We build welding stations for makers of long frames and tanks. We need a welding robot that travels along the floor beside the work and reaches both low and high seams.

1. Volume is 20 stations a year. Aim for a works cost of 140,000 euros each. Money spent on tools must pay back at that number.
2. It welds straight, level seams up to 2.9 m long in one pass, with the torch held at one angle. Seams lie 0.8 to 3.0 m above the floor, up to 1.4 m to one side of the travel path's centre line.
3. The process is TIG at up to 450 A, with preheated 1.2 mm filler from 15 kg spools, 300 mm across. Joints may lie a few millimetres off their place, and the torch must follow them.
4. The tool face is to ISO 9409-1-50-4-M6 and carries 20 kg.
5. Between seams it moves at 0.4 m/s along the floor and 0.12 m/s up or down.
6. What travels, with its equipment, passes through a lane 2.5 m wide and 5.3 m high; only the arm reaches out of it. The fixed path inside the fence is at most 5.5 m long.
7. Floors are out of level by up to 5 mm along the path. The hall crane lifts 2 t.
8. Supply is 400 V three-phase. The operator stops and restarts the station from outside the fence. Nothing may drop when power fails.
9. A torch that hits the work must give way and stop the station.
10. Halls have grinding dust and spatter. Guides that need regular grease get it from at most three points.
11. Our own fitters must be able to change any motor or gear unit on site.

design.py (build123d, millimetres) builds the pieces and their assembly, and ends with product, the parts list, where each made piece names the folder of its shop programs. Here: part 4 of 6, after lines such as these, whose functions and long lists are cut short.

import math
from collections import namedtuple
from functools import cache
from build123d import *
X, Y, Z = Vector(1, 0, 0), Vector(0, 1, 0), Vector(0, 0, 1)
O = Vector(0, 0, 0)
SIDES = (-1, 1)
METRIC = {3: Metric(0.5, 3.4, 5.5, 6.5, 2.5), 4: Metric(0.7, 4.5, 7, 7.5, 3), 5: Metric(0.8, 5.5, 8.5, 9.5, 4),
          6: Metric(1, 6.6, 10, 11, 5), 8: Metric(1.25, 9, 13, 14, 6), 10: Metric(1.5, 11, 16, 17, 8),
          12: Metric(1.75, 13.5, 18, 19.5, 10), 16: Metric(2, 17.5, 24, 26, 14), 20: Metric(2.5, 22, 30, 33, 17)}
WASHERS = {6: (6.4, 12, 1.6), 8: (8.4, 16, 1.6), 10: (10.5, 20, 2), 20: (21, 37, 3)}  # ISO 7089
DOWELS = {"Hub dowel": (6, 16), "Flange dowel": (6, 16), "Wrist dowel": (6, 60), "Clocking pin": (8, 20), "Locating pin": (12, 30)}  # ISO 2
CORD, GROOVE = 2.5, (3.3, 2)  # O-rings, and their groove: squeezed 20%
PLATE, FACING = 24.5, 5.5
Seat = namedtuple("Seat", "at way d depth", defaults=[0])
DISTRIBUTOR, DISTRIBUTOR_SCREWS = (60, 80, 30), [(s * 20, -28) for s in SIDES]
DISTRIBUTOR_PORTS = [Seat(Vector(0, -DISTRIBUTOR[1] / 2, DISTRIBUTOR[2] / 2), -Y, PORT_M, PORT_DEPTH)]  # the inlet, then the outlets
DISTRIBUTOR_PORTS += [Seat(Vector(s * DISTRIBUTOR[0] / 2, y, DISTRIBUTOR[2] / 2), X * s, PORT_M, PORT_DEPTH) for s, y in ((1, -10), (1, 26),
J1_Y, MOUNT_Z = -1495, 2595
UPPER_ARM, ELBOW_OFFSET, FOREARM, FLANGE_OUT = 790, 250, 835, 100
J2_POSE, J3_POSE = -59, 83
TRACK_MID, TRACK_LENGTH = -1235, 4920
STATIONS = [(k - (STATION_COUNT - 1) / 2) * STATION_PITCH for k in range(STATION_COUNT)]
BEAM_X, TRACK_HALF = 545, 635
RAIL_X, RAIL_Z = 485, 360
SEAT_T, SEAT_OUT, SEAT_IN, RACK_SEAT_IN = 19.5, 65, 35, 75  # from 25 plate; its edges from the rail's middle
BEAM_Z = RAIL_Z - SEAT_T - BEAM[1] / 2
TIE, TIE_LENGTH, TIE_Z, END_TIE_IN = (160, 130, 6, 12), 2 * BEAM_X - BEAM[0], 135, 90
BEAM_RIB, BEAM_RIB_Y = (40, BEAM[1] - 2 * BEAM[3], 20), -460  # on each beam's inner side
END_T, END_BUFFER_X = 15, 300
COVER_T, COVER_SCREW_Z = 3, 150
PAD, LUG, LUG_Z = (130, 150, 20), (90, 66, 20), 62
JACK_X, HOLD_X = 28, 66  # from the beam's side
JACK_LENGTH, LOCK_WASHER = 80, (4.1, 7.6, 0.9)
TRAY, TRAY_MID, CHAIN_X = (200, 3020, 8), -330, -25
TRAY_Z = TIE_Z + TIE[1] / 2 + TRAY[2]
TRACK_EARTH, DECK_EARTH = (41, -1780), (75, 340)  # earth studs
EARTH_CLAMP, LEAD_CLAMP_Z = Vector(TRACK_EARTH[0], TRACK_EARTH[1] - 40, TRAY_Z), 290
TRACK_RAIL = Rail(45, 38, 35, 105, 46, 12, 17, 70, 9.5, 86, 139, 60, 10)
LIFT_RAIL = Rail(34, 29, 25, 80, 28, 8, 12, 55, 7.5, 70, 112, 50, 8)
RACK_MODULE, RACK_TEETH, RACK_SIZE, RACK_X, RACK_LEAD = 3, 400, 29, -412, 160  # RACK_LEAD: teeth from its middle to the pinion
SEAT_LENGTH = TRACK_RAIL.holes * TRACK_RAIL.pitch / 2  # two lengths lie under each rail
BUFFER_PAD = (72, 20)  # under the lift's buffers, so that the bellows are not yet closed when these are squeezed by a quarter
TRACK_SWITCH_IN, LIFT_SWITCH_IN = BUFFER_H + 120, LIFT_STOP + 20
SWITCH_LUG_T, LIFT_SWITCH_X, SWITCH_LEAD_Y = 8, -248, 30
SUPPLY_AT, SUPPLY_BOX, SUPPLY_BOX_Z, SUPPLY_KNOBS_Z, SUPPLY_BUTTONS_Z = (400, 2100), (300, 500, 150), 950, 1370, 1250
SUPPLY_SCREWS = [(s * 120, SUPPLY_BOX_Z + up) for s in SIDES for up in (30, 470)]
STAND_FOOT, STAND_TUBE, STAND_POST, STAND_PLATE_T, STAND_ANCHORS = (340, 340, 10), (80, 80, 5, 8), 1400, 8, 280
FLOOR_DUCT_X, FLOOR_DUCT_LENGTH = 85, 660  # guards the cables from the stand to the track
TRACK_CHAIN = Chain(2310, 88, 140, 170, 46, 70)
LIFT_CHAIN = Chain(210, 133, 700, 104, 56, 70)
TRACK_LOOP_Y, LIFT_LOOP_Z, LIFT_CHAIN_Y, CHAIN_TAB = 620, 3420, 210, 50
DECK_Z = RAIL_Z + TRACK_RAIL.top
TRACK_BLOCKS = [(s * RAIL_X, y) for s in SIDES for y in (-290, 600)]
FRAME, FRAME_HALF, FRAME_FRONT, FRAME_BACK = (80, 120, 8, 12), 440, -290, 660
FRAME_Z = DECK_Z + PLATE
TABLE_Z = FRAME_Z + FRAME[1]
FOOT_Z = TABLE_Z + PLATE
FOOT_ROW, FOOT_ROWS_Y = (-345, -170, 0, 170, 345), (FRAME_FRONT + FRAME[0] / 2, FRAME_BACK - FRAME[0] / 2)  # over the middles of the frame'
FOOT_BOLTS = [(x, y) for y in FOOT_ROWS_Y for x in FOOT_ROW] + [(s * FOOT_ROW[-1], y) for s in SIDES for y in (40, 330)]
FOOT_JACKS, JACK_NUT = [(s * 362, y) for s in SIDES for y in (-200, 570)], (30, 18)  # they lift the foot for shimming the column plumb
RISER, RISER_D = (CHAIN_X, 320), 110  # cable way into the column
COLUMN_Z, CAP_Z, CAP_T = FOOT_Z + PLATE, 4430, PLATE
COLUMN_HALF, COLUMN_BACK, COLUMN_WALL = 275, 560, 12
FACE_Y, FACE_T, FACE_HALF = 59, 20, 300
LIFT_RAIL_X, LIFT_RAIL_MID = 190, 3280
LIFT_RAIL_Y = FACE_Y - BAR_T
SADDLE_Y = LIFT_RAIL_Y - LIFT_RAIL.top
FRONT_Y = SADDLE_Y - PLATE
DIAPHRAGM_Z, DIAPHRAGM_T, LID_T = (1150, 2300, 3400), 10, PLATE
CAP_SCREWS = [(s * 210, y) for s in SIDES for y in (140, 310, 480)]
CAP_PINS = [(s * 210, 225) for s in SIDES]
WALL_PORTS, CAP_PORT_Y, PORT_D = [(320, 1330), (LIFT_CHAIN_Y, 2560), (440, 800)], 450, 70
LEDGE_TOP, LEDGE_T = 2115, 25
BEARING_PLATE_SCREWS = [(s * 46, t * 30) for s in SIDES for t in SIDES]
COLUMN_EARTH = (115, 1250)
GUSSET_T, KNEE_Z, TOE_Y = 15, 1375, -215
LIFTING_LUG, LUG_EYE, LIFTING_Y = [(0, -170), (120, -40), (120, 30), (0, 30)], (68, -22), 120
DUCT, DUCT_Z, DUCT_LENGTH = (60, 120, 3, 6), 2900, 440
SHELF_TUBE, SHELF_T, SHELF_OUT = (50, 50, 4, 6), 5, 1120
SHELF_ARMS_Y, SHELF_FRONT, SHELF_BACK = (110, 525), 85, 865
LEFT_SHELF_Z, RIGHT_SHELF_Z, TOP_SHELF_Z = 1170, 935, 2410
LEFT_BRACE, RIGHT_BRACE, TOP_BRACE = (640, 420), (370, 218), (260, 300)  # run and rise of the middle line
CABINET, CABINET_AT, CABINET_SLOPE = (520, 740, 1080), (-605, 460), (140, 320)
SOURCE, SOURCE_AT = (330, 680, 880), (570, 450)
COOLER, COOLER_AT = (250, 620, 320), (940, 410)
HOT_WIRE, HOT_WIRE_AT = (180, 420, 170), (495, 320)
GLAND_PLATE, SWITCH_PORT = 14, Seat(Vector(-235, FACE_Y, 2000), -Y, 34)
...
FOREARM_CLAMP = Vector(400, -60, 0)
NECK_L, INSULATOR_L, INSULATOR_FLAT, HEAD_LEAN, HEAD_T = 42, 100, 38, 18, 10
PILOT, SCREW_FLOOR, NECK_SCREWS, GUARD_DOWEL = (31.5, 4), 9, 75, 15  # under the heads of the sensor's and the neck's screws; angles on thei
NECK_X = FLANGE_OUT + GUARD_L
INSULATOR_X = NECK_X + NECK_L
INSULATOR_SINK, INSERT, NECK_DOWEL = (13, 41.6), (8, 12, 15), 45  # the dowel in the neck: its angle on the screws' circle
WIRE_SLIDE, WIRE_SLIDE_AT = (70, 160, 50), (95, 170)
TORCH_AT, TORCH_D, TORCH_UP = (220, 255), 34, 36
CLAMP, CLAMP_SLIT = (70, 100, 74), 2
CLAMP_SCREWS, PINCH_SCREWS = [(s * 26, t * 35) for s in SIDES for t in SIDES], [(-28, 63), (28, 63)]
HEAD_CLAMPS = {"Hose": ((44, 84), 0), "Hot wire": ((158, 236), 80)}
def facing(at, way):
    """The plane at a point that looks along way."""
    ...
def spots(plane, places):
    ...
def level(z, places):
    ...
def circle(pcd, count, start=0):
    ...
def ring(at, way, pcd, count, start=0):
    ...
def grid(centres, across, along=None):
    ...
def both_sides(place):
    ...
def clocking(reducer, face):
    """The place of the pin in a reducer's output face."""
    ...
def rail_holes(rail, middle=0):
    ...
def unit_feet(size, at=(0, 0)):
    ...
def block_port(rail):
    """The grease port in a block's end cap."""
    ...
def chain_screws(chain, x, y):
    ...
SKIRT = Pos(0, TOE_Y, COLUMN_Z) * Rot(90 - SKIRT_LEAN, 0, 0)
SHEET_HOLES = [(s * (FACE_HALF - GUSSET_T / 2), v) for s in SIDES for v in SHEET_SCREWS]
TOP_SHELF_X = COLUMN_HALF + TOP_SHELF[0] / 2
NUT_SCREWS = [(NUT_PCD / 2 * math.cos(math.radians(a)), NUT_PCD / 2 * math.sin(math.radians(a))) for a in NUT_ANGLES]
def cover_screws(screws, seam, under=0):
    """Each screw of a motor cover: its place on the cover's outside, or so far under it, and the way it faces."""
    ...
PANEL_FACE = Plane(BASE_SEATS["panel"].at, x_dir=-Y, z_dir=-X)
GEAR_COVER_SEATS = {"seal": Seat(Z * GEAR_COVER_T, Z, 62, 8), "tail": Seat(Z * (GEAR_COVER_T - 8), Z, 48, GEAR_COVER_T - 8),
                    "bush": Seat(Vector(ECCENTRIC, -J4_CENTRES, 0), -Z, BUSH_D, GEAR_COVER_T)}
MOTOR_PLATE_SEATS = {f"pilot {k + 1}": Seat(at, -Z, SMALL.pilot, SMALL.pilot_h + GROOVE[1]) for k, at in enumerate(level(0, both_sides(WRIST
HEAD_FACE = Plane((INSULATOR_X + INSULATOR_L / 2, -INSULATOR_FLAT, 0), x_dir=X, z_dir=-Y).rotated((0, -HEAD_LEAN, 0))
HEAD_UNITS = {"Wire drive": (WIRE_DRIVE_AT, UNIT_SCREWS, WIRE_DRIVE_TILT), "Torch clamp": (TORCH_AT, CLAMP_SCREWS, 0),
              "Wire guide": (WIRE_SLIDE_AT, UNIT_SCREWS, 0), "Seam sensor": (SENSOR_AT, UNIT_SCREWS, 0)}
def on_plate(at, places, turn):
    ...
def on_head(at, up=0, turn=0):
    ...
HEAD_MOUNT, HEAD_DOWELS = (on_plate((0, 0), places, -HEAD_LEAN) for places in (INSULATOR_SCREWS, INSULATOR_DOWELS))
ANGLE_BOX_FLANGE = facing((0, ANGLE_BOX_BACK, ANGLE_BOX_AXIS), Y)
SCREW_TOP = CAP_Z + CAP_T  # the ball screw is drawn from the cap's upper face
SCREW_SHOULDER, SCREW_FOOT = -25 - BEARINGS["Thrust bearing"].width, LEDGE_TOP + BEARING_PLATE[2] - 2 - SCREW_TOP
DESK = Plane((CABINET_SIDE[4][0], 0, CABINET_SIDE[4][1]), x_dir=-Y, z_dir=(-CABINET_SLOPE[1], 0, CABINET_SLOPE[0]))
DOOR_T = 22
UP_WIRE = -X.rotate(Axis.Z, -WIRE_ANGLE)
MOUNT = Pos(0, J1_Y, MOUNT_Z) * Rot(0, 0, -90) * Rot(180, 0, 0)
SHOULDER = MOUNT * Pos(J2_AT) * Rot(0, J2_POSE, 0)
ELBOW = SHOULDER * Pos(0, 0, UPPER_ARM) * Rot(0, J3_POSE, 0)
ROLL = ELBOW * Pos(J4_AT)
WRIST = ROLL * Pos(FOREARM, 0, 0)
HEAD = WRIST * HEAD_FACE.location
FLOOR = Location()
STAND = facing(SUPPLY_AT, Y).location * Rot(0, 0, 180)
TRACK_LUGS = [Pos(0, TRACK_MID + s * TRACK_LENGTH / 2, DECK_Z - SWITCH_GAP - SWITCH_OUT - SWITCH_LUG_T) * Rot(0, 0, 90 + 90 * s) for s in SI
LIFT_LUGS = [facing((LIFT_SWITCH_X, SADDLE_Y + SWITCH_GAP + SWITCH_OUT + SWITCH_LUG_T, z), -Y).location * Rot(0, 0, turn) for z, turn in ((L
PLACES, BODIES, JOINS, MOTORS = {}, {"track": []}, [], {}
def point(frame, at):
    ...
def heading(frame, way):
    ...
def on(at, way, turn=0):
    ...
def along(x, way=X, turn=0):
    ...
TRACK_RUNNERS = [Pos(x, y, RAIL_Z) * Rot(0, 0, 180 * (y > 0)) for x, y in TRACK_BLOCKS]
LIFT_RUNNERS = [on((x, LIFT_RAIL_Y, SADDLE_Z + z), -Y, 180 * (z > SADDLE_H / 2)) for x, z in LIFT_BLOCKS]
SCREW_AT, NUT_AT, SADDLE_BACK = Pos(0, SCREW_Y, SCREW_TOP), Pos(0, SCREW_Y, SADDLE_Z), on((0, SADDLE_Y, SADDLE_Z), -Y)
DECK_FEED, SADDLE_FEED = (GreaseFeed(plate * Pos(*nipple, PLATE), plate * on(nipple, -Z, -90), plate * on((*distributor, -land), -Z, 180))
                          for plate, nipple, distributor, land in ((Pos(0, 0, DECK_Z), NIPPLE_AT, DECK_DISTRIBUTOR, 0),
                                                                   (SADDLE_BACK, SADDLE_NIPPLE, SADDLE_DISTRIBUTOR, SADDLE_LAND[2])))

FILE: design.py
class Bench:
    """A sub-assembly: its copies, their bodies and joins, and its steps."""

    def __init__(self, name, body, frame=FLOOR):
        self.name, self.body, self.frame, self.steps = name, body, frame, []

    def copy(self, piece, place, body=None):
        PLACES.setdefault(piece, []).append(self.frame * place)
        name = f"{piece}-{len(PLACES[piece])}"
        BODIES.setdefault(body or self.body, []).append(name)
        return name

    def put(self, names, way, travel):
        first = not any("put" in step for step in self.steps)
        self.steps.append({"put": list(names)} | ({} if first else {"from": heading(self.frame, way), "travel": travel}))

    def lead_in(self, name, *moves):
        """moves: from its place outward."""
        self.steps.append({"put": [name], "path": [heading(self.frame, move) for move in moves]})

    def fit(self, piece, place=FLOOR, way=Z, travel=200, body=None, **joins):
        name = self.copy(piece, place, body)
        self.put([name], way, travel)
        JOINS.extend([name, other, kind] for kind, others in joins.items() for other in others)
        return name

    def take(self, other, way=Z, travel=300):
        self.steps.append({"group": other.name, "steps": other.steps})
        self.put(["@" + other.name], way, travel)

    def screws(self, m, length, points, way, body=None):
        self.put([self.copy(f"Screw M{m}x{length}", on(p, way), body) for p in points], way, length + 3 * m)

    def screws_in_turn(self, m, length, points, way, side=None):
        """side: where they are brought from, if they lie under something."""
        for at in points:
            if side:
                self.lead_in(self.copy(f"Screw M{m}x{length}", on(at, way)), way * 70, side * 900)
            else:
                self.screws(m, length, [at], way)

    def washered(self, m, length, points, way):
        self.put([self.copy(f"Washer M{m}", on(at, way)) for at in points], way, 60)
        self.screws(m, length, [at + way * WASHERS[m][2] for at in points], way)

    def dowels(self, piece, points, way, into, body=None):
        """Pins that are driven in by half their length."""
        length = DOWELS[piece][1]
        pins = [self.copy(piece, on(Vector(at) - way * length / 2, way), body) for at in points]
        JOINS.extend([pin, into, "press"] for pin in pins)
        self.put(pins, way, 2 * length)

    def earth(self, at, way):
        self.fit("Washer M6", on(at, way), way, 20)
        self.fit("Earth stud", on(at + way * WASHERS[6][2], way), way, 30)

    def grommet(self, seat, wall):
        """It is slit, to go round laid cables, is pushed in by hand and holds by its ribs; drawn as a closed ring and a plain press fit."""
        self.fit(f"Grommet {seat.d}", on(seat.at, seat.way), seat.way, 15, press=[wall])

    def o_ring(self, bore, floor, way):
        """floor: the face that it is laid on."""
        self.fit(f"O-ring {bore}", on(floor + way * GROOVE[1] / 2, way), way, 20)

    def motor_o_ring(self, motor, seat):
        self.o_ring(motor.pilot - round(2 * CORD), seat.at - seat.way * seat.depth, seat.way)

    def grease(self, ports):
        for port in ports:
            self.fit("Grease plug", on(port.at, port.way), port.way, 20)

    def fittings(self, places, ports, body=None):
        for place in places:
            for port in ports:
                seat = place * on(port.at, port.way)
                self.fit("Line fitting", seat, Plane(seat).z_dir, 15, body)

    def grease_feed(self, feed):
        back = Plane(feed.distributor)
        self.fit("Grease nipple", feed.nipple, -back.z_dir, 30)
        self.fit("Line elbow", feed.elbow, back.z_dir, 30)
        self.fit("Grease distributor", feed.distributor, back.z_dir, 60)
        self.screws(6, 50, spots(back.offset(DISTRIBUTOR[2]), DISTRIBUTOR_SCREWS), back.z_dir)
        self.fittings([feed.distributor], DISTRIBUTOR_PORTS)

    def clamp(self, bundle, at, way, turn=0):
        self.fit(f"{bundle} clamp", on(at, way, turn), way, 30)

    def switch(self, lug, reach):
        self.fit("Overtravel switch", lug * Pos(0, reach, SWITCH_LUG_T), Plane(lug).z_dir, 40)

    def swing_stop(self, at, way):
        seat, thick = facing(at, way), STOP_LUG[2]
        self.fit("Stop lug", seat.location, way)
        self.screws(STOP_M, 20, spots(seat.offset(thick - STOP_M), STOP_SCREWS), way)
        self.fit("Swing stop", seat.offset(thick).location, way)

    def chain(self, name, place, way, mover):
        """The bend really rolls along at half the axis' speed; here it goes with the moving end."""
        self.put([self.copy(f"{name} chain run", place), self.copy(f"{name} chain bend", place, mover)], way, 600)

    def bearing(self, kind, place, way, travel, shaft, housing):
        """shaft, housing: the body of each ring, and the copies that it is pressed to."""
        rings = [self.copy(f"{kind} {ring} ring", place, seat[0]) for ring, seat in (("inner", shaft), ("outer", housing))]
        JOINS.extend([name, other, "press"] for name, seat in zip(rings, (shaft, housing)) for other in seat[1:])
        self.put(rings, way, travel)
        return rings

    def servo(self, axis, size, place, way=Z, turn=0, spin=0):
        """turn: of its case, for the socket; spin: of its rotor."""
        stator, brake, encoder = (self.copy(f"{size} motor {part}", place * Rot(0, 0, turn)) for part in ("stator", "brake", "encoder"))
        rotor = self.copy(f"{size} motor rotor", place * Rot(0, 0, spin), f"{axis} rotor")
        self.put([stator, brake, encoder, rotor], way, 250)
        MOTORS[axis] = [stator, rotor]

    def servo_screws(self, motor, place, length):
        plane = Plane(place)
        self.screws(motor.m, length, spots(plane.offset(-motor.flange), circle(motor.pcd, 4, 45)), -plane.z_dir)

    def reducer(self, axis, unit, place, way, link, driver, turn=0, spin=0):
        """Its pin is driven in first, with the carrier's back on the anvil."""
        bench = Bench(f"{axis} reducer", self.body, self.frame * place * Rot(0, 0, turn))
        case, output = bench.copy(f"{axis} reducer case", Rot(0, 0, -turn)), bench.copy(f"{axis} reducer output", FLOOR, link)
        bench.put([output, case, bench.copy(f"{axis} reducer input", Rot(0, 0, spin - turn), driver)], Z, 0)
        bench.dowels("Clocking pin", clocking(unit, Z * unit.out_z), Z, output, link)
        self.take(bench, way, 120)

    def case_screws(self, unit, at, way, length):
        self.screws(unit.m, length, ring(at + way * unit.grip, way, unit.pcd, unit.n, 15), way)


def leaning(start, run, rise):
    """Place of a brace that starts on a wall."""
    way = Vector(run, 0, rise)
    return Plane(Vector(start) + way / 2, x_dir=(math.copysign(rise, run), 0, -math.copysign(run, rise)), z_dir=way).location


def build_track():
    track = Bench("track", "track")
    beams = [track.fit("Track beam", on((BEAM_X, TRACK_MID, BEAM_Z), -Y))]
    reach = STATIONS[-1] - END_TIE_IN
    ties = [track.fit("Cross tie", on((0, TRACK_MID + max(-reach, min(reach, y)), TIE_Z), X), -X, weld=beams) for y in STATIONS]
    beams.append(track.fit("Track beam", on((-BEAM_X, TRACK_MID, BEAM_Z), Y, 180), -X, weld=ties))
    for piece, s, beam in (("Rail seat", 1, beams[0]), ("Rack seat", -1, beams[1])):
        for t in SIDES:
            track.fit(piece, Pos(s * RAIL_X, TRACK_MID + t * SEAT_LENGTH / 2, RAIL_Z - SEAT_T), weld=[beam])
        track.fit("Beam rib", on((s * TIE_LENGTH / 2, BEAM_RIB_Y, BEAM_Z), -Y, 90 + 90 * s), -X * s, weld=[beam])
    track.fit("Chain tray", Pos(CHAIN_X, TRAY_MID, TRAY_Z - TRAY[2]), travel=400, weld=ties[2:])
    ends = [on((0, TRACK_MID + s * TRACK_LENGTH / 2, 0), Y * s, 90 + 90 * s) for s in SIDES]
    for s, end, lug in zip(SIDES, ends, TRACK_LUGS):
        track.fit("Long switch lug", lug, -Y * s, weld=[track.fit("End plate", end, Y * s, weld=beams)])
    feet = [(s, Pos(s * TRACK_HALF, TRACK_MID + y, 0) * Rot(0, 0, 90 - 90 * s)) for s in SIDES for y in STATIONS]
    for s, foot in feet:
        track.fit("Foot lug", foot * Pos(0, 0, LUG_Z), X * s, weld=[beams[s < 0]])
    track.put([track.copy("Floor pad", foot) for s, foot in feet], -Z, 50)
    track.put([track.copy("Jack screw", foot * Pos(JACK_X, 0, PAD[2] + JACK_LENGTH)) for s, foot in feet], Z, 140)
    track.screws(16, 80, [point(foot, (HOLD_X, 0, LUG_Z + LUG[2])) for s, foot in feet], Z)
    for s in SIDES:
        track.fit("Track rail", Pos(s * RAIL_X, TRACK_MID, RAIL_Z))
        track.screws(12, 40, [(s * RAIL_X, y, RAIL_Z + TRACK_RAIL.h - TRACK_RAIL.sink) for x, y in rail_holes(TRACK_RAIL, TRACK_MID)], Z)
    track.fit("Rack", Pos(RACK_X, RACK_MID, RAIL_Z))
    track.screws(8, 30, [(RACK_X + x, RACK_MID + y, RAIL_Z + RACK_SIZE - 12) for x, y in RACK_HOLES], Z)
    track.put([track.copy("Track block", place, "carriage") for place in TRACK_RUNNERS], Y, 1700)
    track.fittings(TRACK_RUNNERS, [block_port(TRACK_RAIL)], "carriage")
    for s, end, lug in zip(SIDES, ends, TRACK_LUGS):
        track.put([track.copy("Buffer", end * Pos(t * END_BUFFER_X, DECK_Z + PLATE / 2) * Rot(0, 180, 0)) for t in SIDES], -Y * s, 60)
        track.fit("Switch cable clamp", on(end.position + Z * LEAD_CLAMP_Z, -Y * s, 90), -Y * s, 300)
        track.switch(lug, TRACK_SWITCH_IN)
        track.fit("Track cover", on((0, TRACK_MID, 0), -Y * s, 90 - 90 * s), travel=500)
        track.screws(8, 20, [(s * (TRACK_HALF + COVER_T), TRACK_MID + y, COVER_SCREW_Z) for y in STATIONS], X * s)
    track.chain("Track", on((CHAIN_X, TRACK_LOOP_Y, TRACK_LOOP_Z), X), Z, "carriage")
    track.screws(6, 10, level(TRAY_Z + 4, chain_screws(TRACK_CHAIN, CHAIN_X, TRACK_LOOP_Y - TRACK_CHAIN.fixed - CHAIN_TAB)), Z)
    track.earth(Vector(*TRACK_EARTH, TRAY_Z), Z)
    track.clamp("Earth cable", EARTH_CLAMP, Z, 90)
    track.take(build_supply_stand(), Y)
    return track


def build_supply_stand():
    stand = Bench("supply stand", "track", STAND)
    foot = stand.fit("Stand foot", on(O, Y))
    post = stand.fit("Stand post", on((0, STAND_FOOT[2] + STAND_POST / 2, -STAND_PLATE_T - STAND_TUBE[1] / 2), Y), Y, weld=[foot])
    stand.fit("Stand plate", Pos(0, 0, -STAND_PLATE_T), weld=[post])
    stand.fit("Floor duct", on((FLOOR_DUCT_X, DUCT[0] / 2, -(STAND_FOOT[1] + FLOOR_DUCT_LENGTH) / 2), Z, 90), -Z, weld=[foot])
    stand.put([stand.copy("Supply box", FLOOR), stand.copy("Main switch", Pos(-70, SUPPLY_KNOBS_Z, SUPPLY_BOX[2])),
               stand.copy("Track stop button", Pos(70, SUPPLY_KNOBS_Z, SUPPLY_BOX[2]))], Z, 200)
    stand.screws(8, 20, level(-STAND_PLATE_T, SUPPLY_SCREWS), -Z)
    return stand


def build_carriage():
    carriage = Bench("carriage", "carriage")
    deck = carriage.fit("Deck", Pos(0, 0, DECK_Z))
    z, half = FRAME_Z + FRAME[1] / 2, FRAME[0] / 2
    sides = [carriage.fit("Frame side", on((s * (FRAME_HALF - half), (FRAME_FRONT + FRAME_BACK) / 2, z), Y, 90 - 90 * s), weld=[deck]) for s in SIDES]
    ends = [carriage.fit("Frame end", on((0, y, z), X * s, 90 - 90 * s), weld=[deck, *sides]) for s, y in zip(SIDES, FOOT_ROWS_Y)]
    carriage.fit("Carriage table", Pos(0, 0, TABLE_Z), weld=sides + ends)
    carriage.grommet(Seat((*RISER, DECK_Z), -Z, RISER_D), deck)
    carriage.earth(Vector(*DECK_EARTH, DECK_Z), -Z)
    carriage.grease_feed(DECK_FEED)
    return carriage


def build_geared_drive(axis, name, box, size, body, frame, place, length):
    """Servo motor, planetary gearbox and pinion."""
    drive = Bench(f"{axis} drive", body, frame)
    way, behind = Plane(place).z_dir, place * Pos(0, 0, -box.length)
    output = drive.copy(f"{name} gearbox output", place, f"{axis} pinion")
    drive.put([drive.copy(f"{name} gearbox case", place), output, drive.copy(f"{name} gearbox input", behind, f"{axis} rotor")], way, 0)
    drive.servo(axis, size, behind, -way)
    drive.servo_screws(box.motor, behind, length)
    width = (TRAVEL_PINION if box is TRAVEL_BOX else J4_PINION).width
    drive.fit(f"{name} pinion", place * Pos(0, 0, box.reach - width), way, 60, f"{axis} pinion", press=[output])
    return drive

def build_column():
    column = Bench("column", "carriage")
    face = column.fit("Column face", on((0, FACE_Y + FACE_T, COLUMN_Z), -Y))
    ribs = [column.fit("Column diaphragm", Pos(0, 0, z), Y, weld=[face]) for z in DIAPHRAGM_Z]
    lid = column.fit("Column lid", Pos(0, 0, CAP_Z - LID_T), Y, weld=[face])
    walls = {-1: column.fit("Column left wall", on((-COLUMN_HALF, 0, COLUMN_Z), X), -X, weld=[face, lid, *ribs]),
             1: column.fit("Column right wall", on((COLUMN_HALF - COLUMN_WALL, 0, COLUMN_Z), X), X, weld=[face, lid, *ribs])}
    back = column.fit("Column back", on((0, COLUMN_BACK, COLUMN_Z), -Y), Y, weld=[lid, *walls.values()])
    foot = column.fit("Column foot", Pos(0, 0, FOOT_Z), -Z, weld=[face, back, *walls.values()])
    gussets = [column.fit("Gusset", on((x, 0, COLUMN_Z), X), -Y, 400, weld=[face, foot]) for x in (-FACE_HALF, FACE_HALF - GUSSET_T)]
    ledge = column.fit("Ledge", Pos(0, 0, LEDGE_TOP - LEDGE_T), -Y, 400, weld=[face, *gussets])
    column.fit("Switch lug", LIFT_LUGS[0], -Y, weld=[ledge])
    column.fit("Buffer pad", Pos(LIFT_BUFFER_X, 0, LEDGE_TOP), -Y, weld=[ledge])
    column.fit("Cable duct", Pos(-COLUMN_HALF - DUCT[0] / 2, LIFT_CHAIN_Y, DUCT_Z), -X, weld=[walls[-1]])
    tube = SHELF_TUBE[0]
    for s, top, shelf, strut, (run, rise) in ((-1, LEFT_SHELF_Z, "Controller shelf", "Left brace", LEFT_BRACE), (1, RIGHT_SHELF_Z, "Welding shelf", "Right brace", RIGHT_BRACE)):
        column.fit("Rail bar", on((s * LIFT_RAIL_X, FACE_Y, LIFT_RAIL_MID), -Y), -Y, 400, weld=[face])
        column.fit("Lifting lug", on((s * COLUMN_HALF, LIFTING_Y + 10 * s, CAP_Z - 32), -Y * s, 90 - 90 * s), X * s, weld=[walls[s]])
        z = top - SHELF_T - tube / 2
        arms = [column.fit("Shelf arm", on((s * (SHELF_OUT - tube + COLUMN_HALF) / 2, y, z), X), X * s, weld=[walls[s]]) for y in SHELF_ARMS_Y]
        edge = column.fit("Shelf edge", on((s * (SHELF_OUT - tube / 2), (SHELF_FRONT + SHELF_BACK) / 2, z), Y), X * s, weld=arms)
        for y, arm in zip(SHELF_ARMS_Y, arms):
            column.fit(strut, leaning((s * COLUMN_HALF, y, z - tube / 2 - rise), s * run, rise), X * s, 900, weld=[walls[s], arm])
        plate = column.fit(shelf, Pos(0, 0, top - SHELF_T), X * s, 900, weld=[edge, *arms])
        for at in [(-EYE_X, y) for y in EYE_Y] if s < 0 else [RIGHT_EYE]:
            column.fit("Shelf eye", on((*at, top), -Y), weld=[plate])
    shelf = column.fit("Top shelf", on((TOP_SHELF_X, 0, TOP_SHELF_Z), X), X, weld=[walls[1]])
    column.fit("Shelf eye", on((*RIGHT_EYE, TOP_SHELF_Z), -Y), weld=[shelf])
    column.fit("Top brace", leaning((COLUMN_HALF, 135, TOP_SHELF_Z - SHELF_T - TOP_BRACE[1]), *TOP_BRACE), X, 400, weld=[walls[1], shelf])
    for s, ports in ((-1, WALL_PORTS), (1, WALL_PORTS[1:])):
        for y, z in ports:
            column.grommet(Seat((s * COLUMN_HALF, y, z), X * s, PORT_D), walls[s])
    for k, at in enumerate(FOOT_JACKS, 1):
        jack = Bench(f"jack {k}", "carriage")
        jack.fit("Jack screw", Pos(*at, FOOT_Z + JACK_LENGTH))
        jack.fit("Jack nut", Pos(*at, COLUMN_Z), -Z, 60)
        column.take(jack, Z, 30)
    column.grommet(SWITCH_PORT, face)
    column.earth(Vector(-COLUMN_HALF, *COLUMN_EARTH), -X)
    column.grommet(Seat((LIFT_SWITCH_X, SWITCH_LEAD_Y, LEDGE_TOP), Z, SWITCH_PORT.d), ledge)
    return column


def build_screw_head():
    """Cups and seal are pressed in on the bench, with the head's other end on the anvil; then the whole slides over the ball screw."""
    support = Bench("screw head", "carriage", SCREW_AT)
    head = support.fit("Screw head")
    support.bearing("Thrust bearing", Pos(0, 0, SCREW_SHOULDER), -Z, 60, ("lift screw",), ("carriage", head))
    support.fit("Screw seal", Pos(0, 0, HEAD_SEAL_Z - SEALS["Screw seal"][2]), -Z, 30, press=[head])
    support.bearing("Thrust bearing", Pos(0, 0, -15), Z, 150, ("lift screw",), ("carriage", head))
    return support


def fit_lift(station):
    """Rails, ball screw, its bearings and its drive."""
    top, nut = SCREW_AT, NUT_AT
    for s in SIDES:
        rail = facing((s * LIFT_RAIL_X, LIFT_RAIL_Y, LIFT_RAIL_MID), -Y)
        station.fit("Lift rail", rail.location, -Y)
        station.screws(8, 30, spots(rail.offset(LIFT_RAIL.h - LIFT_RAIL.sink), rail_holes(LIFT_RAIL)), -Y)
    station.put([station.copy("Lift block", place, "boom") for place in LIFT_RUNNERS], Z, 2100)
    station.fittings(LIFT_RUNNERS, [block_port(LIFT_RAIL)], "boom")
    station.fit("Bearing plate", Pos(0, SCREW_Y, LEDGE_TOP), Z, 60)
    station.washered(8, 40, [Vector(x, SCREW_Y + y, LEDGE_TOP - LEDGE_T) for x, y in BEARING_PLATE_SCREWS], -Z)
    station.fit("Buffer", Pos(LIFT_BUFFER_X, 0, LEDGE_TOP + BUFFER_PAD[1]), Z, 60)
    station.switch(LIFT_LUGS[0], LIFT_SWITCH_IN)

    spindle = Bench("ball screw", "boom")
    screw = spindle.copy("Ball screw", top, "lift screw")
    spindle.put([screw, spindle.copy("Ball nut", nut)], Z, 0)
    spindle.fit("Nut bracket", nut, Z, 2200)
    spindle.screws(8, 30, spots(Plane(nut).offset(-NUT_FLANGE[1]), NUT_SCREWS), -Z)
    spindle.fittings([nut], [NUT_PORT])
    spindle.bearing("Floating bearing", top * Pos(0, 0, SCREW_FOOT - 16), -Z, 40, ("lift screw", screw), ("carriage",))
    station.take(spindle, Z, 2400)

    cap = Bench("cap", "carriage")
    plate = cap.fit("Column cap", Pos(0, 0, CAP_Z))
    cap.fit("Switch lug", LIFT_LUGS[1], -Z, weld=[plate])
    cap.fit("Buffer pad", on((LIFT_BUFFER_X, 0, CAP_Z), -Z), -Z, weld=[plate])
    cap.grommet(Seat((LIFT_SWITCH_X, SWITCH_LEAD_Y, SCREW_TOP), Z, SWITCH_PORT.d), plate)
    cap.grommet(Seat((0, CAP_PORT_Y, SCREW_TOP), Z, PORT_D), plate)
    station.dowels("Locating pin", level(CAP_Z, CAP_PINS), Z, "Column lid-1")
    station.take(cap)
    station.screws(16, 45, level(SCREW_TOP, CAP_SCREWS), Z)
    station.fit("Buffer", on((LIFT_BUFFER_X, 0, CAP_Z - BUFFER_PAD[1]), -Z), -Z, 60)
    station.switch(LIFT_LUGS[1], LIFT_SWITCH_IN)
    station.take(build_screw_head(), Z, 200)
    station.screws(10, 40, spots(Plane(top).offset(-CAP_T), HEAD_SCREWS), -Z)
    station.fittings([top], [HEAD_INLET])
    station.fit("Relief valve", top * on(HEAD_RELIEF.at, HEAD_RELIEF.way), HEAD_RELIEF.way, 20)
    station.fit("Screw lock nut", top * Pos(0, 0, BEARINGS["Thrust bearing"].width - 15), body="lift screw")
    station.fit("Coupling", top * Pos(0, 0, 20), body="lift screw")
    box = top * Pos(0, 0, HEAD_H)
    behind = box * on(ANGLE_BOX_FLANGE.origin, -Y)
    output = station.copy("Lift gearbox output", box, "lift screw")
    station.put([station.copy("Lift gearbox case", box), output, station.copy("Lift gearbox input", behind, "lift rotor")], Z, 100)
    station.screws(8, 25, spots(Plane(box).offset(12), circle(ANGLE_BOX_PCD, 4, 45)), Z)
    station.servo("lift", "Large", behind, Y, turn=90)
    station.servo_screws(LARGE, behind, 25)


def build_saddle():
    saddle = Bench("saddle", "boom")
    plate = saddle.fit("Saddle", SADDLE_BACK)
    saddle.fit("Stop bar", Pos(0, SADDLE_Y + SADDLE_LAND[2], SADDLE_Z + STOP_BAR_Z), Y, weld=[plate])
    saddle.grease_feed(SADDLE_FEED)
    return saddle


def build_boom():
    boom = Bench("boom", "boom")
    middle, deck = on(Z * MOUNT_Z, X), PLATFORM_Z + PLATFORM_T
    bottom = boom.fit("Boom bottom", middle)
    ribs = [boom.fit("Boom rib", on((0, y, MOUNT_Z), -Y), weld=[bottom]) for y in BOOM_RIBS_Y]
    left = boom.fit("Boom left side", Pos(-BOOM_HALF, 0, 0) * middle, -X, weld=[bottom, *ribs])
    right = boom.fit("Boom right side", Pos(BOOM_HALF - BOOM_T, 0, 0) * middle, X, weld=[bottom, *ribs])
    top = boom.fit("Boom top", middle, Z, 400, weld=[left, right, bottom])
    boom.fit("Boom root", on((0, FRONT_Y, SADDLE_Z), -Y), Y, weld=[left, right, top])
    boom.fit("Boom pad", Pos(0, J1_Y, MOUNT_Z), -Z, weld=[left, right, bottom])
    beam = boom.fit("Platform beam", on((-BOOM_HALF - PLATFORM_BEAM / 2, PLATFORM_BEAM_Y, PLATFORM_Z - SHELF_TUBE[1] / 2), X), -X, weld=[left])
    platform = boom.fit("Platform", Pos(0, 0, PLATFORM_Z), -X, 500, weld=[left, beam])
    post = boom.fit("Spool post", on((*DRUM_AT[:2], deck), X), weld=[platform])
    boom.fit("Spool stay", leaning((DRUM_AT[0] + 10, STAY_Y, deck + STAY[1]), STAY[0], -STAY[1]), Z, 400, weld=[platform, post])
    boom.fit("Chain post", on((CHAIN_POST_X - 10, LIFT_CHAIN_Y, deck), X), weld=[platform])
    boom.fit("Hose arm", on((0, HOSE_ARM_Y, HOSE_Z), -Y), X, weld=[right])
    for x in ARM_CLAMPS_X:
        boom.clamp("Hose", (x, HOSE_ARM_Y - HOSE_ARM[2], HOSE_Z), -Y)
    for y, z in SIDE_CLAMPS:
        boom.clamp("Hose", (BOOM_HALF, y, z), X)
    boom.clamp("Hose pack", (BOOM_PAD / 2, J1_Y + HOSE_EYE_Y, MOUNT_Z + PLATE / 2), X)
    boom.grommet(Seat((-BOOM_HALF, BOOM_PORT[0], MOUNT_Z + BOOM_PORT[1]), -X, PORT_D), left)
    boom.grommet(Seat((0, BOOM_EXIT_Y, MOUNT_Z + PLATE), -Z, RISER_D), bottom)
    return boom


def build_cable_hood():
    hood = Bench("cable hood", "boom")
    sheet = hood.fit("Cable hood", on(Y * sum(CABLE_HOOD_Y) / 2, -Y))
    hood.fit("Cable hood end", on(Y * CABLE_HOOD_Y[0], -Y), -Y, weld=[sheet])
    return hood


def build_base():
    panel = Bench("connector panel", "boom", MOUNT * PANEL_FACE.location)
    thick, board = PANEL[2], [(BATTERY_AT[0] + x, BATTERY_AT[1] + y) for x, y in BOARD_HOLES]
    plate = panel.fit("Connector plate")
    panel.grommet(BATTERY_LEAD, plate)
    panel.fit("Lock washer", on((*PANEL_EARTH, 0), -Z), -Z, 20)
    panel.fit("Panel earth stud", on((*PANEL_EARTH, -LOCK_WASHER[2]), -Z), -Z, 20)
    panel.fit("Power socket", Pos(*SOCKETS[0], thick), Z, 40)
    panel.screws(4, 12, level(thick + POWER_FLANGE[2], grid(SOCKETS[:1], *POWER_GRID)), Z)
    panel.fit("Base socket", Pos(*SOCKETS[1], thick), Z, 40)
    panel.fit("Socket nut", on(SOCKETS[1], -Z), -Z, 40)
    panel.fit("Battery box", Pos(*BATTERY_AT, thick))
    panel.screws(4, 12, level(thick + 4, BATTERY_SCREWS), Z)
    panel.put([panel.copy("Standoff", on((x, y, 0), -Z)) for x, y in board], -Z, 30)
    panel.fit("Battery board", on((*BATTERY_AT, -STANDOFF), -Z), -Z, 30)
    panel.screws(3, 6, level(-STANDOFF - BOARD[2], board), -Z)

    base = Bench("base", "boom", MOUNT)
    casting = base.fit("Base")
    base.fit("Cable pipe", Pos(0, 0, BASE_DECK), press=[casting])
    base.swing_stop((-STOP_R, 0, BASE_H), Z)
    base.o_ring(BASE_RING, BASE_SEATS["pipe"].at, Z)
    base.take(panel, -X, 80)
    base.screws(6, 12, spots(PANEL_FACE.offset(thick), PANEL_SCREWS), -X)
    return base


def build_turret():
    half_tooth, motor_place = 180 / J1_GEAR.teeth, on(J1_MOTOR_AT, -Z)
    reducer = Bench("J1 gearing", "turret", MOUNT)
    reducer.reducer("J1", J1_REDUCER, on(Z * TURRET_Z, -Z), Z, "boom", "J1 gear", spin=-half_tooth)
    reducer.fit("J1 gear", on(Z * J1_GEAR_Z, Z, half_tooth), body="J1 gear")
    reducer.screws(6, 35, ring(Z * (J1_GEAR_Z + J1_GEAR.width), Z, J1_GEAR_PCD, 6, half_tooth), Z, "J1 gear")
    motor = Bench("J1 motor", "turret", MOUNT)
    motor.servo("J1", "Large", motor_place, turn=-90)
    shaft_end = J1_MOTOR_AT - Z * LARGE.reach
    motor.fit("J1 pinion", on(shaft_end, Z), -Z, 60, "J1 rotor")
    motor.fit("End washer", on(shaft_end, -Z), -Z, 20, "J1 rotor")
    motor.screws(CENTRE_M, 20, [shaft_end - Z * END_WASHER_T], -Z, "J1 rotor")

    turret = Bench("turret", "turret", MOUNT)
    casting = turret.fit("Turret")
    turret.fit("Pipe seal", on(Z * (PIPE_SEAL_Z + 8), -Z), -Z, press=[casting])
    turret.o_ring(J1_REDUCER.body, Z * TURRET_Z, -Z)
    turret.take(reducer, -Z)
    turret.case_screws(J1_REDUCER, Z * TURRET_Z, -Z, 50)
    turret.swing_stop((STOP_R, 0, TURRET_Z), -Z)
    turret.motor_o_ring(LARGE, TURRET_SEATS["J1 pilot"])
    turret.take(motor, Z, 400)
    turret.servo_screws(LARGE, motor_place, 25)
    turret.o_ring(J2_REDUCER.body, J2_AT + Y * J2_CASE_Y, -Y)
    turret.reducer("J2", J2_REDUCER, on(J2_AT + Y * J2_CASE_Y, -Y), -Y, "upper arm", "J2 rotor", -J2_POSE)
    turret.case_screws(J2_REDUCER, J2_AT + Y * J2_CASE_Y, -Y, 30)
    turret.motor_o_ring(LONG, TURRET_SEATS["J2 pilot"])
    turret.servo("J2", "Long", on(J2_AT + Y * J2_MOTOR_Y, -Y), Y, turn=180)
    turret.servo_screws(LONG, on(J2_AT + Y * J2_MOTOR_Y, -Y), 25)
    turret.fit("Eye bolt", on(TURRET_EYE, Z))
    turret.clamp("Harness", TURRET_CLAMP, Y, 90)
    turret.grease(TURRET_GREASE)
    return turret


def build_wrist_housing():
    nose = Bench("nose", "wrist", WRIST)
    sleeve = nose.fit("Nose sleeve", along(0))
    nose.fit("Bevel needle bearing", along(SLEEVE_END), -X, 40, press=[sleeve])
    rings = nose.bearing("Flange bearing", along(NOSE_X - 10), X, 30, ("flange",), ("wrist", sleeve))
    bevel = nose.fit("Output bevel", along(0), -X, 80, "flange", press=rings[:1])
    nose.dowels("Hub dowel", spots(facing(X * OUTPUT_JOINT_X, X), OUTPUT_DOWELS), X, bevel, "flange")

    housing = Bench("wrist housing", "wrist", WRIST)
    casting = housing.fit("Wrist housing")
    cross = housing.fit("Cross bevel", on(O, Y), Y, 60, "cross gear")
    housing.bearing("Cheek bearing", on(Y * BEVEL_BACK, Y), Y, 30, ("cross gear", cross), ("wrist", casting))
    housing.fit("Nose shim", along(SLEEVE_X - SHIM_T), X, 30)
    housing.take(nose, X, 80)
    retainer = housing.fit("Retainer", along(NOSE_X), X, 30)
    housing.screws(4, 30, ring(X * (NOSE_X + RETAINER_T - 4), X, NOSE_PCD, 6, 30), X)
    housing.fit("Flange seal", along(NOSE_X + RETAINER_T, -X), X, 30, press=[retainer])
    pinned = Bench("flange", "flange", WRIST)
    flange = pinned.fit("Flange", along(FLANGE_OUT), press=rings[:1])
    pinned.fit("Flange dowel", on((FLANGE_OUT - 7.5, 0, FLANGE_PCD / 2), X), X, 30, press=[flange])
    housing.take(pinned, X, 60)
    housing.screws(6, 25, spots(facing(X * (FLANGE_OUT - 11), X), OUTPUT_SCREWS), X, "flange")
    housing.grease(HOUSING_GREASE)
    return housing


def build_wrist_motor(axis, frame, spin):
    motor = Bench(f"{axis} motor", "forearm", frame)
    motor.servo(axis, "Small", FLOOR, spin=spin)
    motor.body, motor.frame = f"{axis} rotor", frame * Pos(0, 0, SMALL.reach) * Rot(0, 0, spin) * Rot(180, 0, 0)
    motor.fit("Wrist pinion", way=-Z, travel=40)
    motor.fit("Set screw", on((0, SMALL.shaft / 2 + SET_SCREW.d, SET_SCREW.at.Z), Y), Y, 20)
    return motor


def build_forearm():
    mesh = math.degrees(math.atan2(WRIST_SHAFT[1] - WRIST_MOTOR[1], WRIST_SHAFT[0] - WRIST_MOTOR[0]))
    fork, motors = Bench("fork", "forearm", WRIST), Bench("wrist motors", "forearm", WRIST * along(MOTOR_PLATE_X))
    driven = {-1: "wrist", 1: "cross gear"}
    casting, shafts = fork.fit("Fork"), []
    for s in SIDES:
        fork.fit("Cheek seal", on(Y * s * CHEEK_SEAL_Y, Y * s), Y * s, 60, press=[casting])
        fork.bearing("Cheek bearing", on(Y * s * CHEEK_BEARING_Y, Y * s), Y * s, 60, (driven[s],), ("forearm", casting))
    motors.fit("Motor plate")
    motors.grease(MOTOR_PLATE_GREASE)
    for s, axis, pilot in zip(SIDES, ("J5", "J6"), MOTOR_PLATE_SEATS.values()):
        shaft, body = on(Vector(0, *WRIST_SHAFT) * s, X, mesh + 180 / WRIST_GEAR.teeth), f"{axis} pinion"
        fork.fit("Pinion needle bearing", shaft * Pos(0, 0, PINION_NEEDLES_X), -X, 110, press=[casting])
        cartridge = Bench(f"{axis} cartridge", body, WRIST)
        pinion = cartridge.fit(f"{axis} hypoid pinion", shaft)
        cartridge.fit("Bearing spacer", shaft * Pos(0, 0, PINION_SPACER_X), -X, 70)
        cartridge.bearing("Pinion bearing", shaft * Pos(0, 0, PINION_BEARING_X), -X, 70, (body, pinion), ("forearm", casting))
        shafts.append((shaft, body))
        fork.take(cartridge, -X, 140)
        place = Pos(pilot.at)
        motors.motor_o_ring(SMALL, pilot)
        motors.take(build_wrist_motor(axis, motors.frame * place, mesh), -Z, 250)
        motors.servo_screws(SMALL, place, 12)
    fork.grease(FORK_GREASE)
    keeper = Bench("keeper", "forearm", WRIST * along(FORK_BACK - KEEPER_T))
    keeper.fit("Keeper plate")
    keeper.put([keeper.copy("Keeper shim", Pos(at)) for at in level(KEEPER_T - KEEPER_RECESS[1], both_sides(WRIST_SHAFT))], Z, 30)
    fork.take(keeper, -X, 40)
    for shaft, body in shafts:
        fork.fit("Pinion key", shaft * PINION_KEY_SEAT.location, Plane(shaft).x_dir, 30, body)
        fork.fit("Wrist gear", shaft * Pos(0, 0, PINION_TAIL), -X, 40, body)
        fork.fit("Pinion nut", shaft * on(Z * PINION_TAIL, -Z), -X, 30, body)

    forearm = Bench("forearm", "forearm", ROLL)
    forearm.fit("Forearm")
    forearm.clamp("Hose pack", FOREARM_CLAMP, -Y)
    forearm.fit("Spindle", along(0), -X)
    forearm.screws(6, 16, ring(X * (SPINDLE_FACE - 7), X, SPINDLE_PCD, 8), -X)
    forearm.frame = WRIST
    for at in spots(facing(X * (MOTOR_PLATE_X - 9), X), WRIST_DOWELS):
        forearm.fit("Wrist dowel", on(at, X), X, 30, press=["Forearm-1"])
    forearm.take(motors, X, 220)  # they are plugged in before the forearm's mouth; the leads' spare length coils up behind them
    forearm.take(fork, X, 60)
    forearm.screws(5, 60, spots(facing(X * (FORK_THROAT - THROAT_SINK), X), WRIST_SCREWS), X)
    forearm.take(build_wrist_housing(), X, 150)
    for s, (axis, hub) in zip(SIDES, RING_HUBS.items()):
        out = Y * s
        wheel = Bench(f"{axis} wheel", driven[s], WRIST)
        gear = wheel.fit(f"{axis} hypoid ring", on(O, out))
        wheel.dowels("Hub dowel", spots(facing(out * hub, out), HUB_DOWELS), -out, gear)
        wheel.fit("Cheek spacer", on(out * CHEEK_FLOOR_Y, out), -out, 40)
        if axis == "J6":
            wheel.fit("Hub shim", on(out * HOUSING_HALF, out), -out, 20)
        forearm.take(wheel, out, 60)
        forearm.screws(6, 35, spots(facing(out * RING_SCREWS_Y, out), HUB_SCREWS), out, driven[s])
        forearm.fit("Shim ring", on(out * RING_BACK_Y, out), out, 30, driven[s])
        lid = Bench(f"{axis} cover", "forearm", WRIST)
        cover = lid.fit("Cheek cover", on(out * CHEEK_Y, out))
        lid.bearing("Cover bearing", on(out * COVER_BEARING_Y, out), -out, 30, (driven[s],), ("forearm", cover))
        forearm.take(lid, out, 30)
        forearm.screws(4, 12, ring(out * (CHEEK_Y + COVER_RIM), out, CHEEK_PCD, 4, 45), out)
    return forearm


J4_DRIVE = on((J4_BOX_X, 0, -J4_CENTRES), X, -45)


def build_elbow():
    elbow = Bench("elbow", "elbow", ELBOW)
    casting = elbow.fit("Elbow")
    elbow.grommet(ELBOW_INLET, casting)
    elbow.o_ring(J3_REDUCER.body, Y * J3_CASE_Y, -Y)
    elbow.reducer("J3", J3_REDUCER, on(Y * J3_CASE_Y, -Y), -Y, "upper arm", "J3 rotor", J3_POSE)
    elbow.case_screws(J3_REDUCER, Y * J3_CASE_Y, -Y, 25)
    elbow.motor_o_ring(MEDIUM, ELBOW_SEATS["J3 pilot"])
    elbow.servo("J3", "Medium", on(Y * J3_MOTOR_Y, -Y), Y, turn=-90)
    elbow.servo_screws(MEDIUM, on(Y * J3_MOTOR_Y, -Y), 20)
    elbow.frame = ROLL
    elbow.bearing("Spindle bearing", along(J4_BEARINGS_X[1]), X, 80, ("forearm", "Spindle-1"), ("elbow", casting))
    elbow.fit("Spindle seal", along(J4_FRONT, -X), X, 40, press=[casting])
    elbow.take(build_forearm(), X)
    elbow.fit("Spindle spacer", along(J4_BEARINGS_X[1], -X), -X, 220, "forearm")
    elbow.bearing("Spindle bearing", along(J4_BEARINGS_X[0]), -X, 80, ("forearm", "Spindle-1"), ("elbow", casting))
    elbow.lead_in(elbow.copy("Spindle key", along(0) * SPINDLE_KEY_SEAT.location, "forearm"), Y * 12, -X * 80)
    elbow.fit("J4 gear", along(J4_GEAR_X), -X, 80, "forearm", press=["Spindle-1"])
    elbow.fit("Spindle lock nut", along(J4_GEAR_X, -X), -X, 60, "forearm")
    back = facing(X * (J4_BACK - GEAR_COVER_T), X)
    lid = Bench("J4 cover", "elbow", ROLL)
    cover = lid.fit("Gear cover", back.location)
    lid.fit("Tail seal", along(J4_BACK - 8), X, 30, press=[cover])
    elbow.dowels("Hub dowel", spots(facing(X * J4_BACK, X), GEAR_COVER_DOWELS), -X, casting)
    elbow.take(lid, -X, 60)
    elbow.screws(6, 16, spots(back.offset(6.5), GEAR_COVER_SCREWS), -X)
    elbow.fit("Eccentric bush", back.location * Pos(GEAR_COVER_SEATS["bush"].at), -X, 30)
    elbow.take(build_geared_drive("J4", "J4", J4_BOX, "Small", "elbow", ROLL, J4_DRIVE, 12), -X)
    elbow.screws(5, 20, spots(Plane(J4_DRIVE).offset(-J4_BOX.flange), circle(J4_BOX.pcd, 4)), -X)
    elbow.fit("Small motor hood", way=-X, travel=100)
    elbow.frame = ELBOW
    elbow.fit("Tool gland", on(TOOL_GLAND.at, TOOL_GLAND.way), TOOL_GLAND.way, 30)
    elbow.grease(ELBOW_GREASE)
    return elbow


def build_arm():
    arm = Bench("arm", "boom", MOUNT)
    arm.take(build_base())
    arm.take(build_turret(), Z)
    arm.screws(12, 40, ring(Z * BASE_DECK, -Z, J1_REDUCER.out_pcd, J1_REDUCER.out_n), -Z)
    arm.fit("Long harness clamp", on(BASE_CLAMP, -Z), -Z)
    arm.body, arm.frame = "upper arm", SHOULDER
    casting = arm.fit("Upper arm", way=-Y)
    arm.washered(10, 40, ring(Y * ARM_SCREWS_Y, -Y, J2_REDUCER.out_pcd, J2_REDUCER.out_n), -Y)
    for x, z in ARM_PLUGS:
        arm.fit("Core plug", on((x, ARM_PLUG_Y, z), Y), Y, 30)
    for port in ARM_PORTS:
        arm.grommet(port, casting)
    arm.take(build_elbow(), Y, 500)
    arm.washered(10, 40, ring((0, ARM_SCREWS_Y, UPPER_ARM), -Y, J3_REDUCER.out_pcd, J3_REDUCER.out_n), -Y)
    for arm.body, arm.frame, name, screws, seam, outlet in (("turret", MOUNT, "Shoulder", SHOULDER_SCREWS, J2_SEAM_Y, SHOULDER_OUTLET),
                                                            ("elbow", ELBOW, "Elbow", ELBOW_SCREWS, J3_SEAM_Y, ELBOW_OUTLET)):
        arm.grommet(outlet, arm.fit(f"{name} cover", way=Y, travel=300))
        for at, way in cover_screws(screws, seam):
            arm.screws(5, 10, [at], way)
    return arm


TORCH = on_head(TORCH_AT, TORCH_UP) * Rot(-90, 0, 0)


def build_wire_guide():
    guide = Bench("wire guide", "head", HEAD * on_head(WIRE_SLIDE_AT))
    for piece in ("Wire guide", "Tip sleeve", "Contact tip"):
        guide.fit(piece, way=-UP_WIRE, travel=30)
    return guide

def fit_head(station):
    head = Bench("head", "head", HEAD)
    head.fit("Head plate")
    for piece, (at, screws, turn) in HEAD_UNITS.items():
        if piece == "Wire guide":
            head.take(build_wire_guide(), -Z, 200)
        else:
            head.fit(piece, on_head(at, turn=turn), -Z)
        head.screws(6, 20, level(HEAD_T, on_plate(at, screws, turn)), Z)
        if piece == "Torch clamp":
            head.fit("Torch", TORCH, -Y, 250, clamp=["Torch clamp-1"])
            head.fit("Nozzle", TORCH, Y, 60)
            head.screws(6, 35, [point(on_head(at), (CLAMP[0] / 2 - 18, y, z)) for y, z in PINCH_SCREWS], X)
    for bundle, (at, turn) in HEAD_CLAMPS.items():
        head.clamp(bundle, (*at, HEAD_T), Z, turn)
    station.body, station.frame = "flange", WRIST
    sensor = Bench("collision sensor", "head", WRIST)
    guard = sensor.copy("Collision sensor plate", along(FLANGE_OUT))
    sensor.put([guard, sensor.copy("Collision sensor case", along(FLANGE_OUT), "flange")], X, 0)
    sensor.dowels("Hub dowel", ring(X * NECK_X, X, FLANGE_PCD, 1, GUARD_DOWEL), X, guard)
    station.take(sensor, X, 60)
    station.screws(6, 16, ring(X * (FLANGE_OUT + SCREW_FLOOR), X, FLANGE_PCD, 4, 45), X)
    station.body = "head"
    neck = Bench("tool neck", "head", WRIST)
    neck.dowels("Hub dowel", ring(X * INSULATOR_X, X, FLANGE_PCD, 1, NECK_DOWEL), X, neck.fit("Tool neck", along(NECK_X)))
    station.take(neck, X, 60)
    station.screws(6, 20, ring(X * (NECK_X + SCREW_FLOOR), X, FLANGE_PCD, 4, NECK_SCREWS), X)
    insulator = station.fit("Insulator", along(INSULATOR_X), X, 60)
    station.washered(6, 70, ring(X * (INSULATOR_X + INSULATOR_L - INSULATOR_SINK[1]), X, FLANGE_PCD, 4, 15), X)
    station.put([station.copy("Threaded insert", on(at, Y)) for at in spots(HEAD_FACE, HEAD_MOUNT)], -Y, 30)
    station.dowels("Hub dowel", spots(HEAD_FACE, HEAD_DOWELS), -Y, insulator)
    station.take(head, -Y, 200)
    station.screws(8, 25, spots(HEAD_FACE.offset(HEAD_T), HEAD_MOUNT), -Y)


# The controller's units on its mounting panel: width, height, depth, kg, and their places (across, up)
MODULES = {"Main board": ((220, 300, 130), 3, [(-220, 580)]), "Six-axis amplifier": ((400, 330, 190), 14, [(130, 560)]),
           "Added amplifier": ((90, 300, 180), 4, [(170, 215), (280, 215)]), "Supply unit": ((90, 300, 150), 3, [(60, 215)]),
           "Stop board": ((260, 130, 90), 2, [(-170, 328)]), "Transformer": ((300, 210, 200), 55, [(-165, 155)]),
           "Braking resistor": ((320, 110, 60), 3, [(-150, 860)]), "Main breaker": ((100, 120, 90), 1, [(-250, 988)]),
           "Wire feed unit": ((240, 110, 120), 4, [(-60, 988)]), "Axis battery": ((110, 100, 60), 0.5, [(270, 988)])}
SOURCE_FRONT, COOLER_FRONT, HOT_WIRE_FRONT = (270, 340), (210, 110), (150, 140)


def fit_equipment(station):
    station.body, station.frame = "carriage", Pos(*CABINET_AT, LEFT_SHELF_Z)
    desk = DESK.offset(DOOR_T).location
    station.put([station.copy("Cabinet", FLOOR), station.copy("Cabinet door", FLOOR), station.copy("Pendant", desk * Pos(-130, 20)),
                 station.copy("Stop button", desk * Pos(260, 270)),
                 *[station.copy("Door latch", on((-CABINET[0] / 2 - DOOR_T, -170, z), -X)) for z in (210, 500)],
                 *[station.copy("Cabinet fan", on((60, y, 860), -X)) for y in (110, 250)],
                 *[station.copy(name, on((60, y, z), -X)) for name, (size, kg, places) in MODULES.items() for y, z in places]], -Y, 1200)
    station.screws_in_turn(8, 20, level(-SHELF_T, unit_feet(CABINET)), -Z, -X)
    for unit, size, at, z, fronts in (("Welding source", SOURCE, SOURCE_AT, RIGHT_SHELF_Z, (260, 660)), ("Cooler", COOLER, COOLER_AT, RIGHT_SHELF_Z, (240,)),
                                      ("Hot wire source", HOT_WIRE, HOT_WIRE_AT, TOP_SHELF_Z, (85,))):
        station.frame = Pos(*at, z)
        station.put([station.copy(unit, FLOOR), *[station.copy(f"{unit} front", on((0, -size[1] / 2, up), -Y)) for up in fronts]], Y, 1200)
        station.screws_in_turn(8, 20, level(-SHELF_T, unit_feet(size)), -Z, X)
    station.frame = FLOOR
    wall = facing((-COLUMN_HALF, *VALVE_AT), -X)
    station.fit("Valve box", wall.location, -X)
    station.screws(6, 16, spots(wall.offset(4), [(0, s * (VALVE_BOX[2] / 2 + 12)) for s in SIDES]), -X)

    station.body = "boom"
    station.fit("Wire feeder", Pos(*FEEDER_AT, PLATFORM_Z) * Rot(0, 180, 0), -Y, 400)
    station.screws(8, 20, level(PLATFORM_Z + PLATFORM_T, unit_feet(FEEDER, FEEDER_AT)), Z)
    station.fit("Spool drum", on(DRUM_AT, -X), -X, 400)
    station.screws(8, 25, [Vector(DRUM_AT) + Vector(10, 0, s * 20) for s in SIDES], X)
    arm_z = REGULATOR_ARM[1][1]
    station.fit("Regulator arm", on(Y * REGULATOR_Y, -Y), -X)
    station.screws(8, 20, [(-BOOM_HALF - 8, REGULATOR_Y, z) for z in REGULATOR_ARM_Z], -X)
    station.fit("Regulator", Pos(sum(REGULATOR_X) / 2, REGULATOR_Y, arm_z + 4))
    station.screws(8, 20, [(x, REGULATOR_Y, arm_z - 4) for x in REGULATOR_X], -Z)


TRACK_LOOP_Z = DECK_Z - TRACK_CHAIN.radius - TRACK_CHAIN.height / 2
LIFT_LOOP_X = -COLUMN_HALF - LIFT_CHAIN.radius - LIFT_CHAIN.height / 2
CHAIN_POST_X = 2 * LIFT_LOOP_X + COLUMN_HALF


def build_station():
    station = build_track()
    station.body = "carriage"
    station.take(build_carriage())
    station.screws(10, 40, level(FRAME_Z, grid(TRACK_BLOCKS, TRACK_RAIL.grid)), Z)
    station.screws_in_turn(6, 16, level(DECK_Z - 4, chain_screws(TRACK_CHAIN, CHAIN_X, TRACK_LOOP_Y - TRACK_CHAIN.moving - CHAIN_TAB)), -Z, -Y)
    station.take(build_geared_drive("travel", "Travel", TRAVEL_BOX, "Large", "carriage", FLOOR, on((*PINION_AT, FRAME_Z), -Z), 25))
    station.screws(10, 40, ring((*PINION_AT, FRAME_Z + TRAVEL_BOX.flange), Z, TRAVEL_BOX.pcd, 4), Z)
    station.take(build_column())
    station.put([station.copy("Washer M20", Pos(at)) for at in level(COLUMN_Z, FOOT_BOLTS)], Z, 30)
    station.screws_in_turn(20, 50, level(COLUMN_Z + WASHERS[20][2], FOOT_BOLTS), Z)
    fit_lift(station)

    station.body = "boom"
    front = facing((0, FRONT_Y, SADDLE_Z), -Y)
    station.take(build_saddle(), -Y)
    station.screws(8, 25, spots(front.offset(-10), grid(LIFT_BLOCKS, LIFT_RAIL.grid)), -Y)
    station.screws(12, 30, spots(front.offset(-13), BRACKET_SCREWS), -Y)
    for piece, low, high, bodies in (("Lower bellows", LEDGE_TOP, SADDLE_Z, ("carriage", "boom")), ("Upper bellows", SADDLE_Z + SADDLE_H, CAP_Z, ("boom", "carriage"))):
        cloth = station.copy(piece, Pos(0, 0, low), "carriage")
        frames = [station.copy("Bellows frame", place, body) for place, body in zip((Pos(0, 0, low), Pos(0, 0, high) * Rot(0, 180, 0)), bodies)]
        JOINS.extend([cloth, frame, "glue"] for frame in frames)
        station.put([cloth, *frames], -Y, 300)
        for z, body in zip((low - LIP_IN, high + LIP_IN), bodies):
            station.screws(6, 12, [(x, FRONT_Y - COVER_T, z) for x in LIP_X], -Y, body)
    station.dowels("Locating pin", spots(front, ROOT_PINS), -Y, "Saddle-1")
    station.take(build_boom(), -Y, 800)
    station.screws_in_turn(16, 45, spots(front.offset(PLATE), ROOT_BOLTS), -Y)
    station.take(build_cable_hood(), -X, 80)
    station.screws(6, 12, [(-BOOM_HALF - COVER_T, y, z) for y, z in CABLE_HOOD_SCREWS], -X)
    station.body = "carriage"
    for piece, plane, rise in (("Front sheet", facing((0, FRONT_Y, KNEE_Z), -Y), 0), ("Skirt sheet", Plane(SKIRT), 0.6)):
        station.fit(piece, plane.location, plane.z_dir + Z * rise)
        station.screws(6, 12, spots(plane.offset(COVER_T), SHEET_HOLES), plane.z_dir)
    station.chain("Lift", on((LIFT_LOOP_X, LIFT_CHAIN_Y, LIFT_LOOP_Z), -Y, 90), Y, "boom")
    for x, run, s, body in ((-COLUMN_HALF, LIFT_CHAIN.fixed, -1, "carriage"), (CHAIN_POST_X, LIFT_CHAIN.moving, 1, "boom")):
        station.screws(6, 12, [(x + 4 * s, y, z) for y, z in chain_screws(LIFT_CHAIN, LIFT_CHAIN_Y, LIFT_LOOP_Z - run - CHAIN_TAB)], X * s, body)

    station.body, station.frame = "boom", MOUNT
    station.dowels("Locating pin", level(0, both_sides(BASE_PIN)), Z, "Boom pad-1")
    station.take(build_arm(), Z)
    station.screws_in_turn(16, 45, level(BASE_FOOT, grid([(0, 0)], BASE_BOLTS)), Z)
    fit_head(station)
    fit_equipment(station)
    return station.steps


# ======== Parts list ========

BLUE, YELLOW, RED = "#2c4382 paint", "#f7dc2a paint", "#c4202a paint"
STEEL, ALLOY, CAST_ALLOY, GEAR_STEEL = "structural steel S355", "aluminium 6061-T6", "aluminium A356", "case-hardening steel 16MnCr5"
MADE = [
    (STEEL, BLUE, ["Track beam", "Cross tie", "Rail seat", "Rack seat", "Chain tray", "End plate", "Track cover", "Deck", "Frame side", "Frame end",
                   "Carriage table", "Column foot", "Column face", "Column left wall", "Column right wall", "Column back", "Column diaphragm",
                   "Column lid", "Column cap", "Rail bar", "Gusset", "Ledge", "Lifting lug", "Cable duct", "Shelf arm", "Shelf edge", "Left brace",
                   "Right brace", "Top brace", "Controller shelf", "Welding shelf", "Top shelf", "Shelf eye", "Saddle", "Stop bar", "Nut bracket",
                   "Screw head", "Boom root", "Boom left side", "Boom right side", "Boom top", "Boom bottom", "Boom rib", "Boom pad", "Platform",
                   "Platform beam", "Spool post", "Spool stay", "Chain post", "Foot lug", "Switch lug", "Long switch lug", "Hose arm",
                   "Buffer pad", "Bearing plate", "Beam rib", "Stand foot", "Stand post", "Stand plate", "Floor duct", "Cable hood", "Cable hood end"]),
    (STEEL, "#46557f paint", ["Front sheet", "Skirt sheet"]),
    (STEEL, "dark grey paint", ["Floor pad", "Regulator arm", "Connector plate"]),
    (STEEL, "blackened steel", ["Stop lug"]),
    ("cast iron", "#8e8e88 paint", ["Base"]),
    ("cast iron", YELLOW, ["Turret"]),
    (CAST_ALLOY, YELLOW, ["Upper arm", "Elbow", "Forearm", "Fork", "Wrist housing"]),
    (ALLOY, YELLOW, ["Gear cover", "Motor plate", "Keeper plate", "Nose sleeve", "Tool neck"]),
    (ALLOY, "dark grey paint", ["Cheek cover"]),
    (ALLOY, "aluminium", ["Head plate", "Torch clamp"]),
    ("PA12", YELLOW, ["Shoulder cover", "Elbow cover"]),
    (GEAR_STEEL, "steel", ["Travel pinion", "J1 pinion", "J1 gear", "J4 pinion", "J4 gear", "Wrist pinion", "Wrist gear"]),
    ("alloy steel 42CrMo4", "blackened steel", ["Spindle", "Flange", "Retainer", "End washer"]),
    ("steel C45", "steel", ["Cable pipe", "Bearing spacer", "Cheek spacer", "Spindle spacer", "Eccentric bush"]),
    ("stainless steel 304", "stainless steel", ["Nose shim", "Hub shim", "Keeper shim"]),
    ("phenolic laminate", "#f3e77a plastic", ["Insulator"]),
    ("FR4", "green", ["Battery board"]),
]


def thread(points, way, d, depth, pitch=None, male=False):
    return [{"male": male, "d": d, "pitch": pitch or METRIC[d].pitch, "from": list(Vector(p)), "to": list(Vector(p) - way * depth)} for p in points]
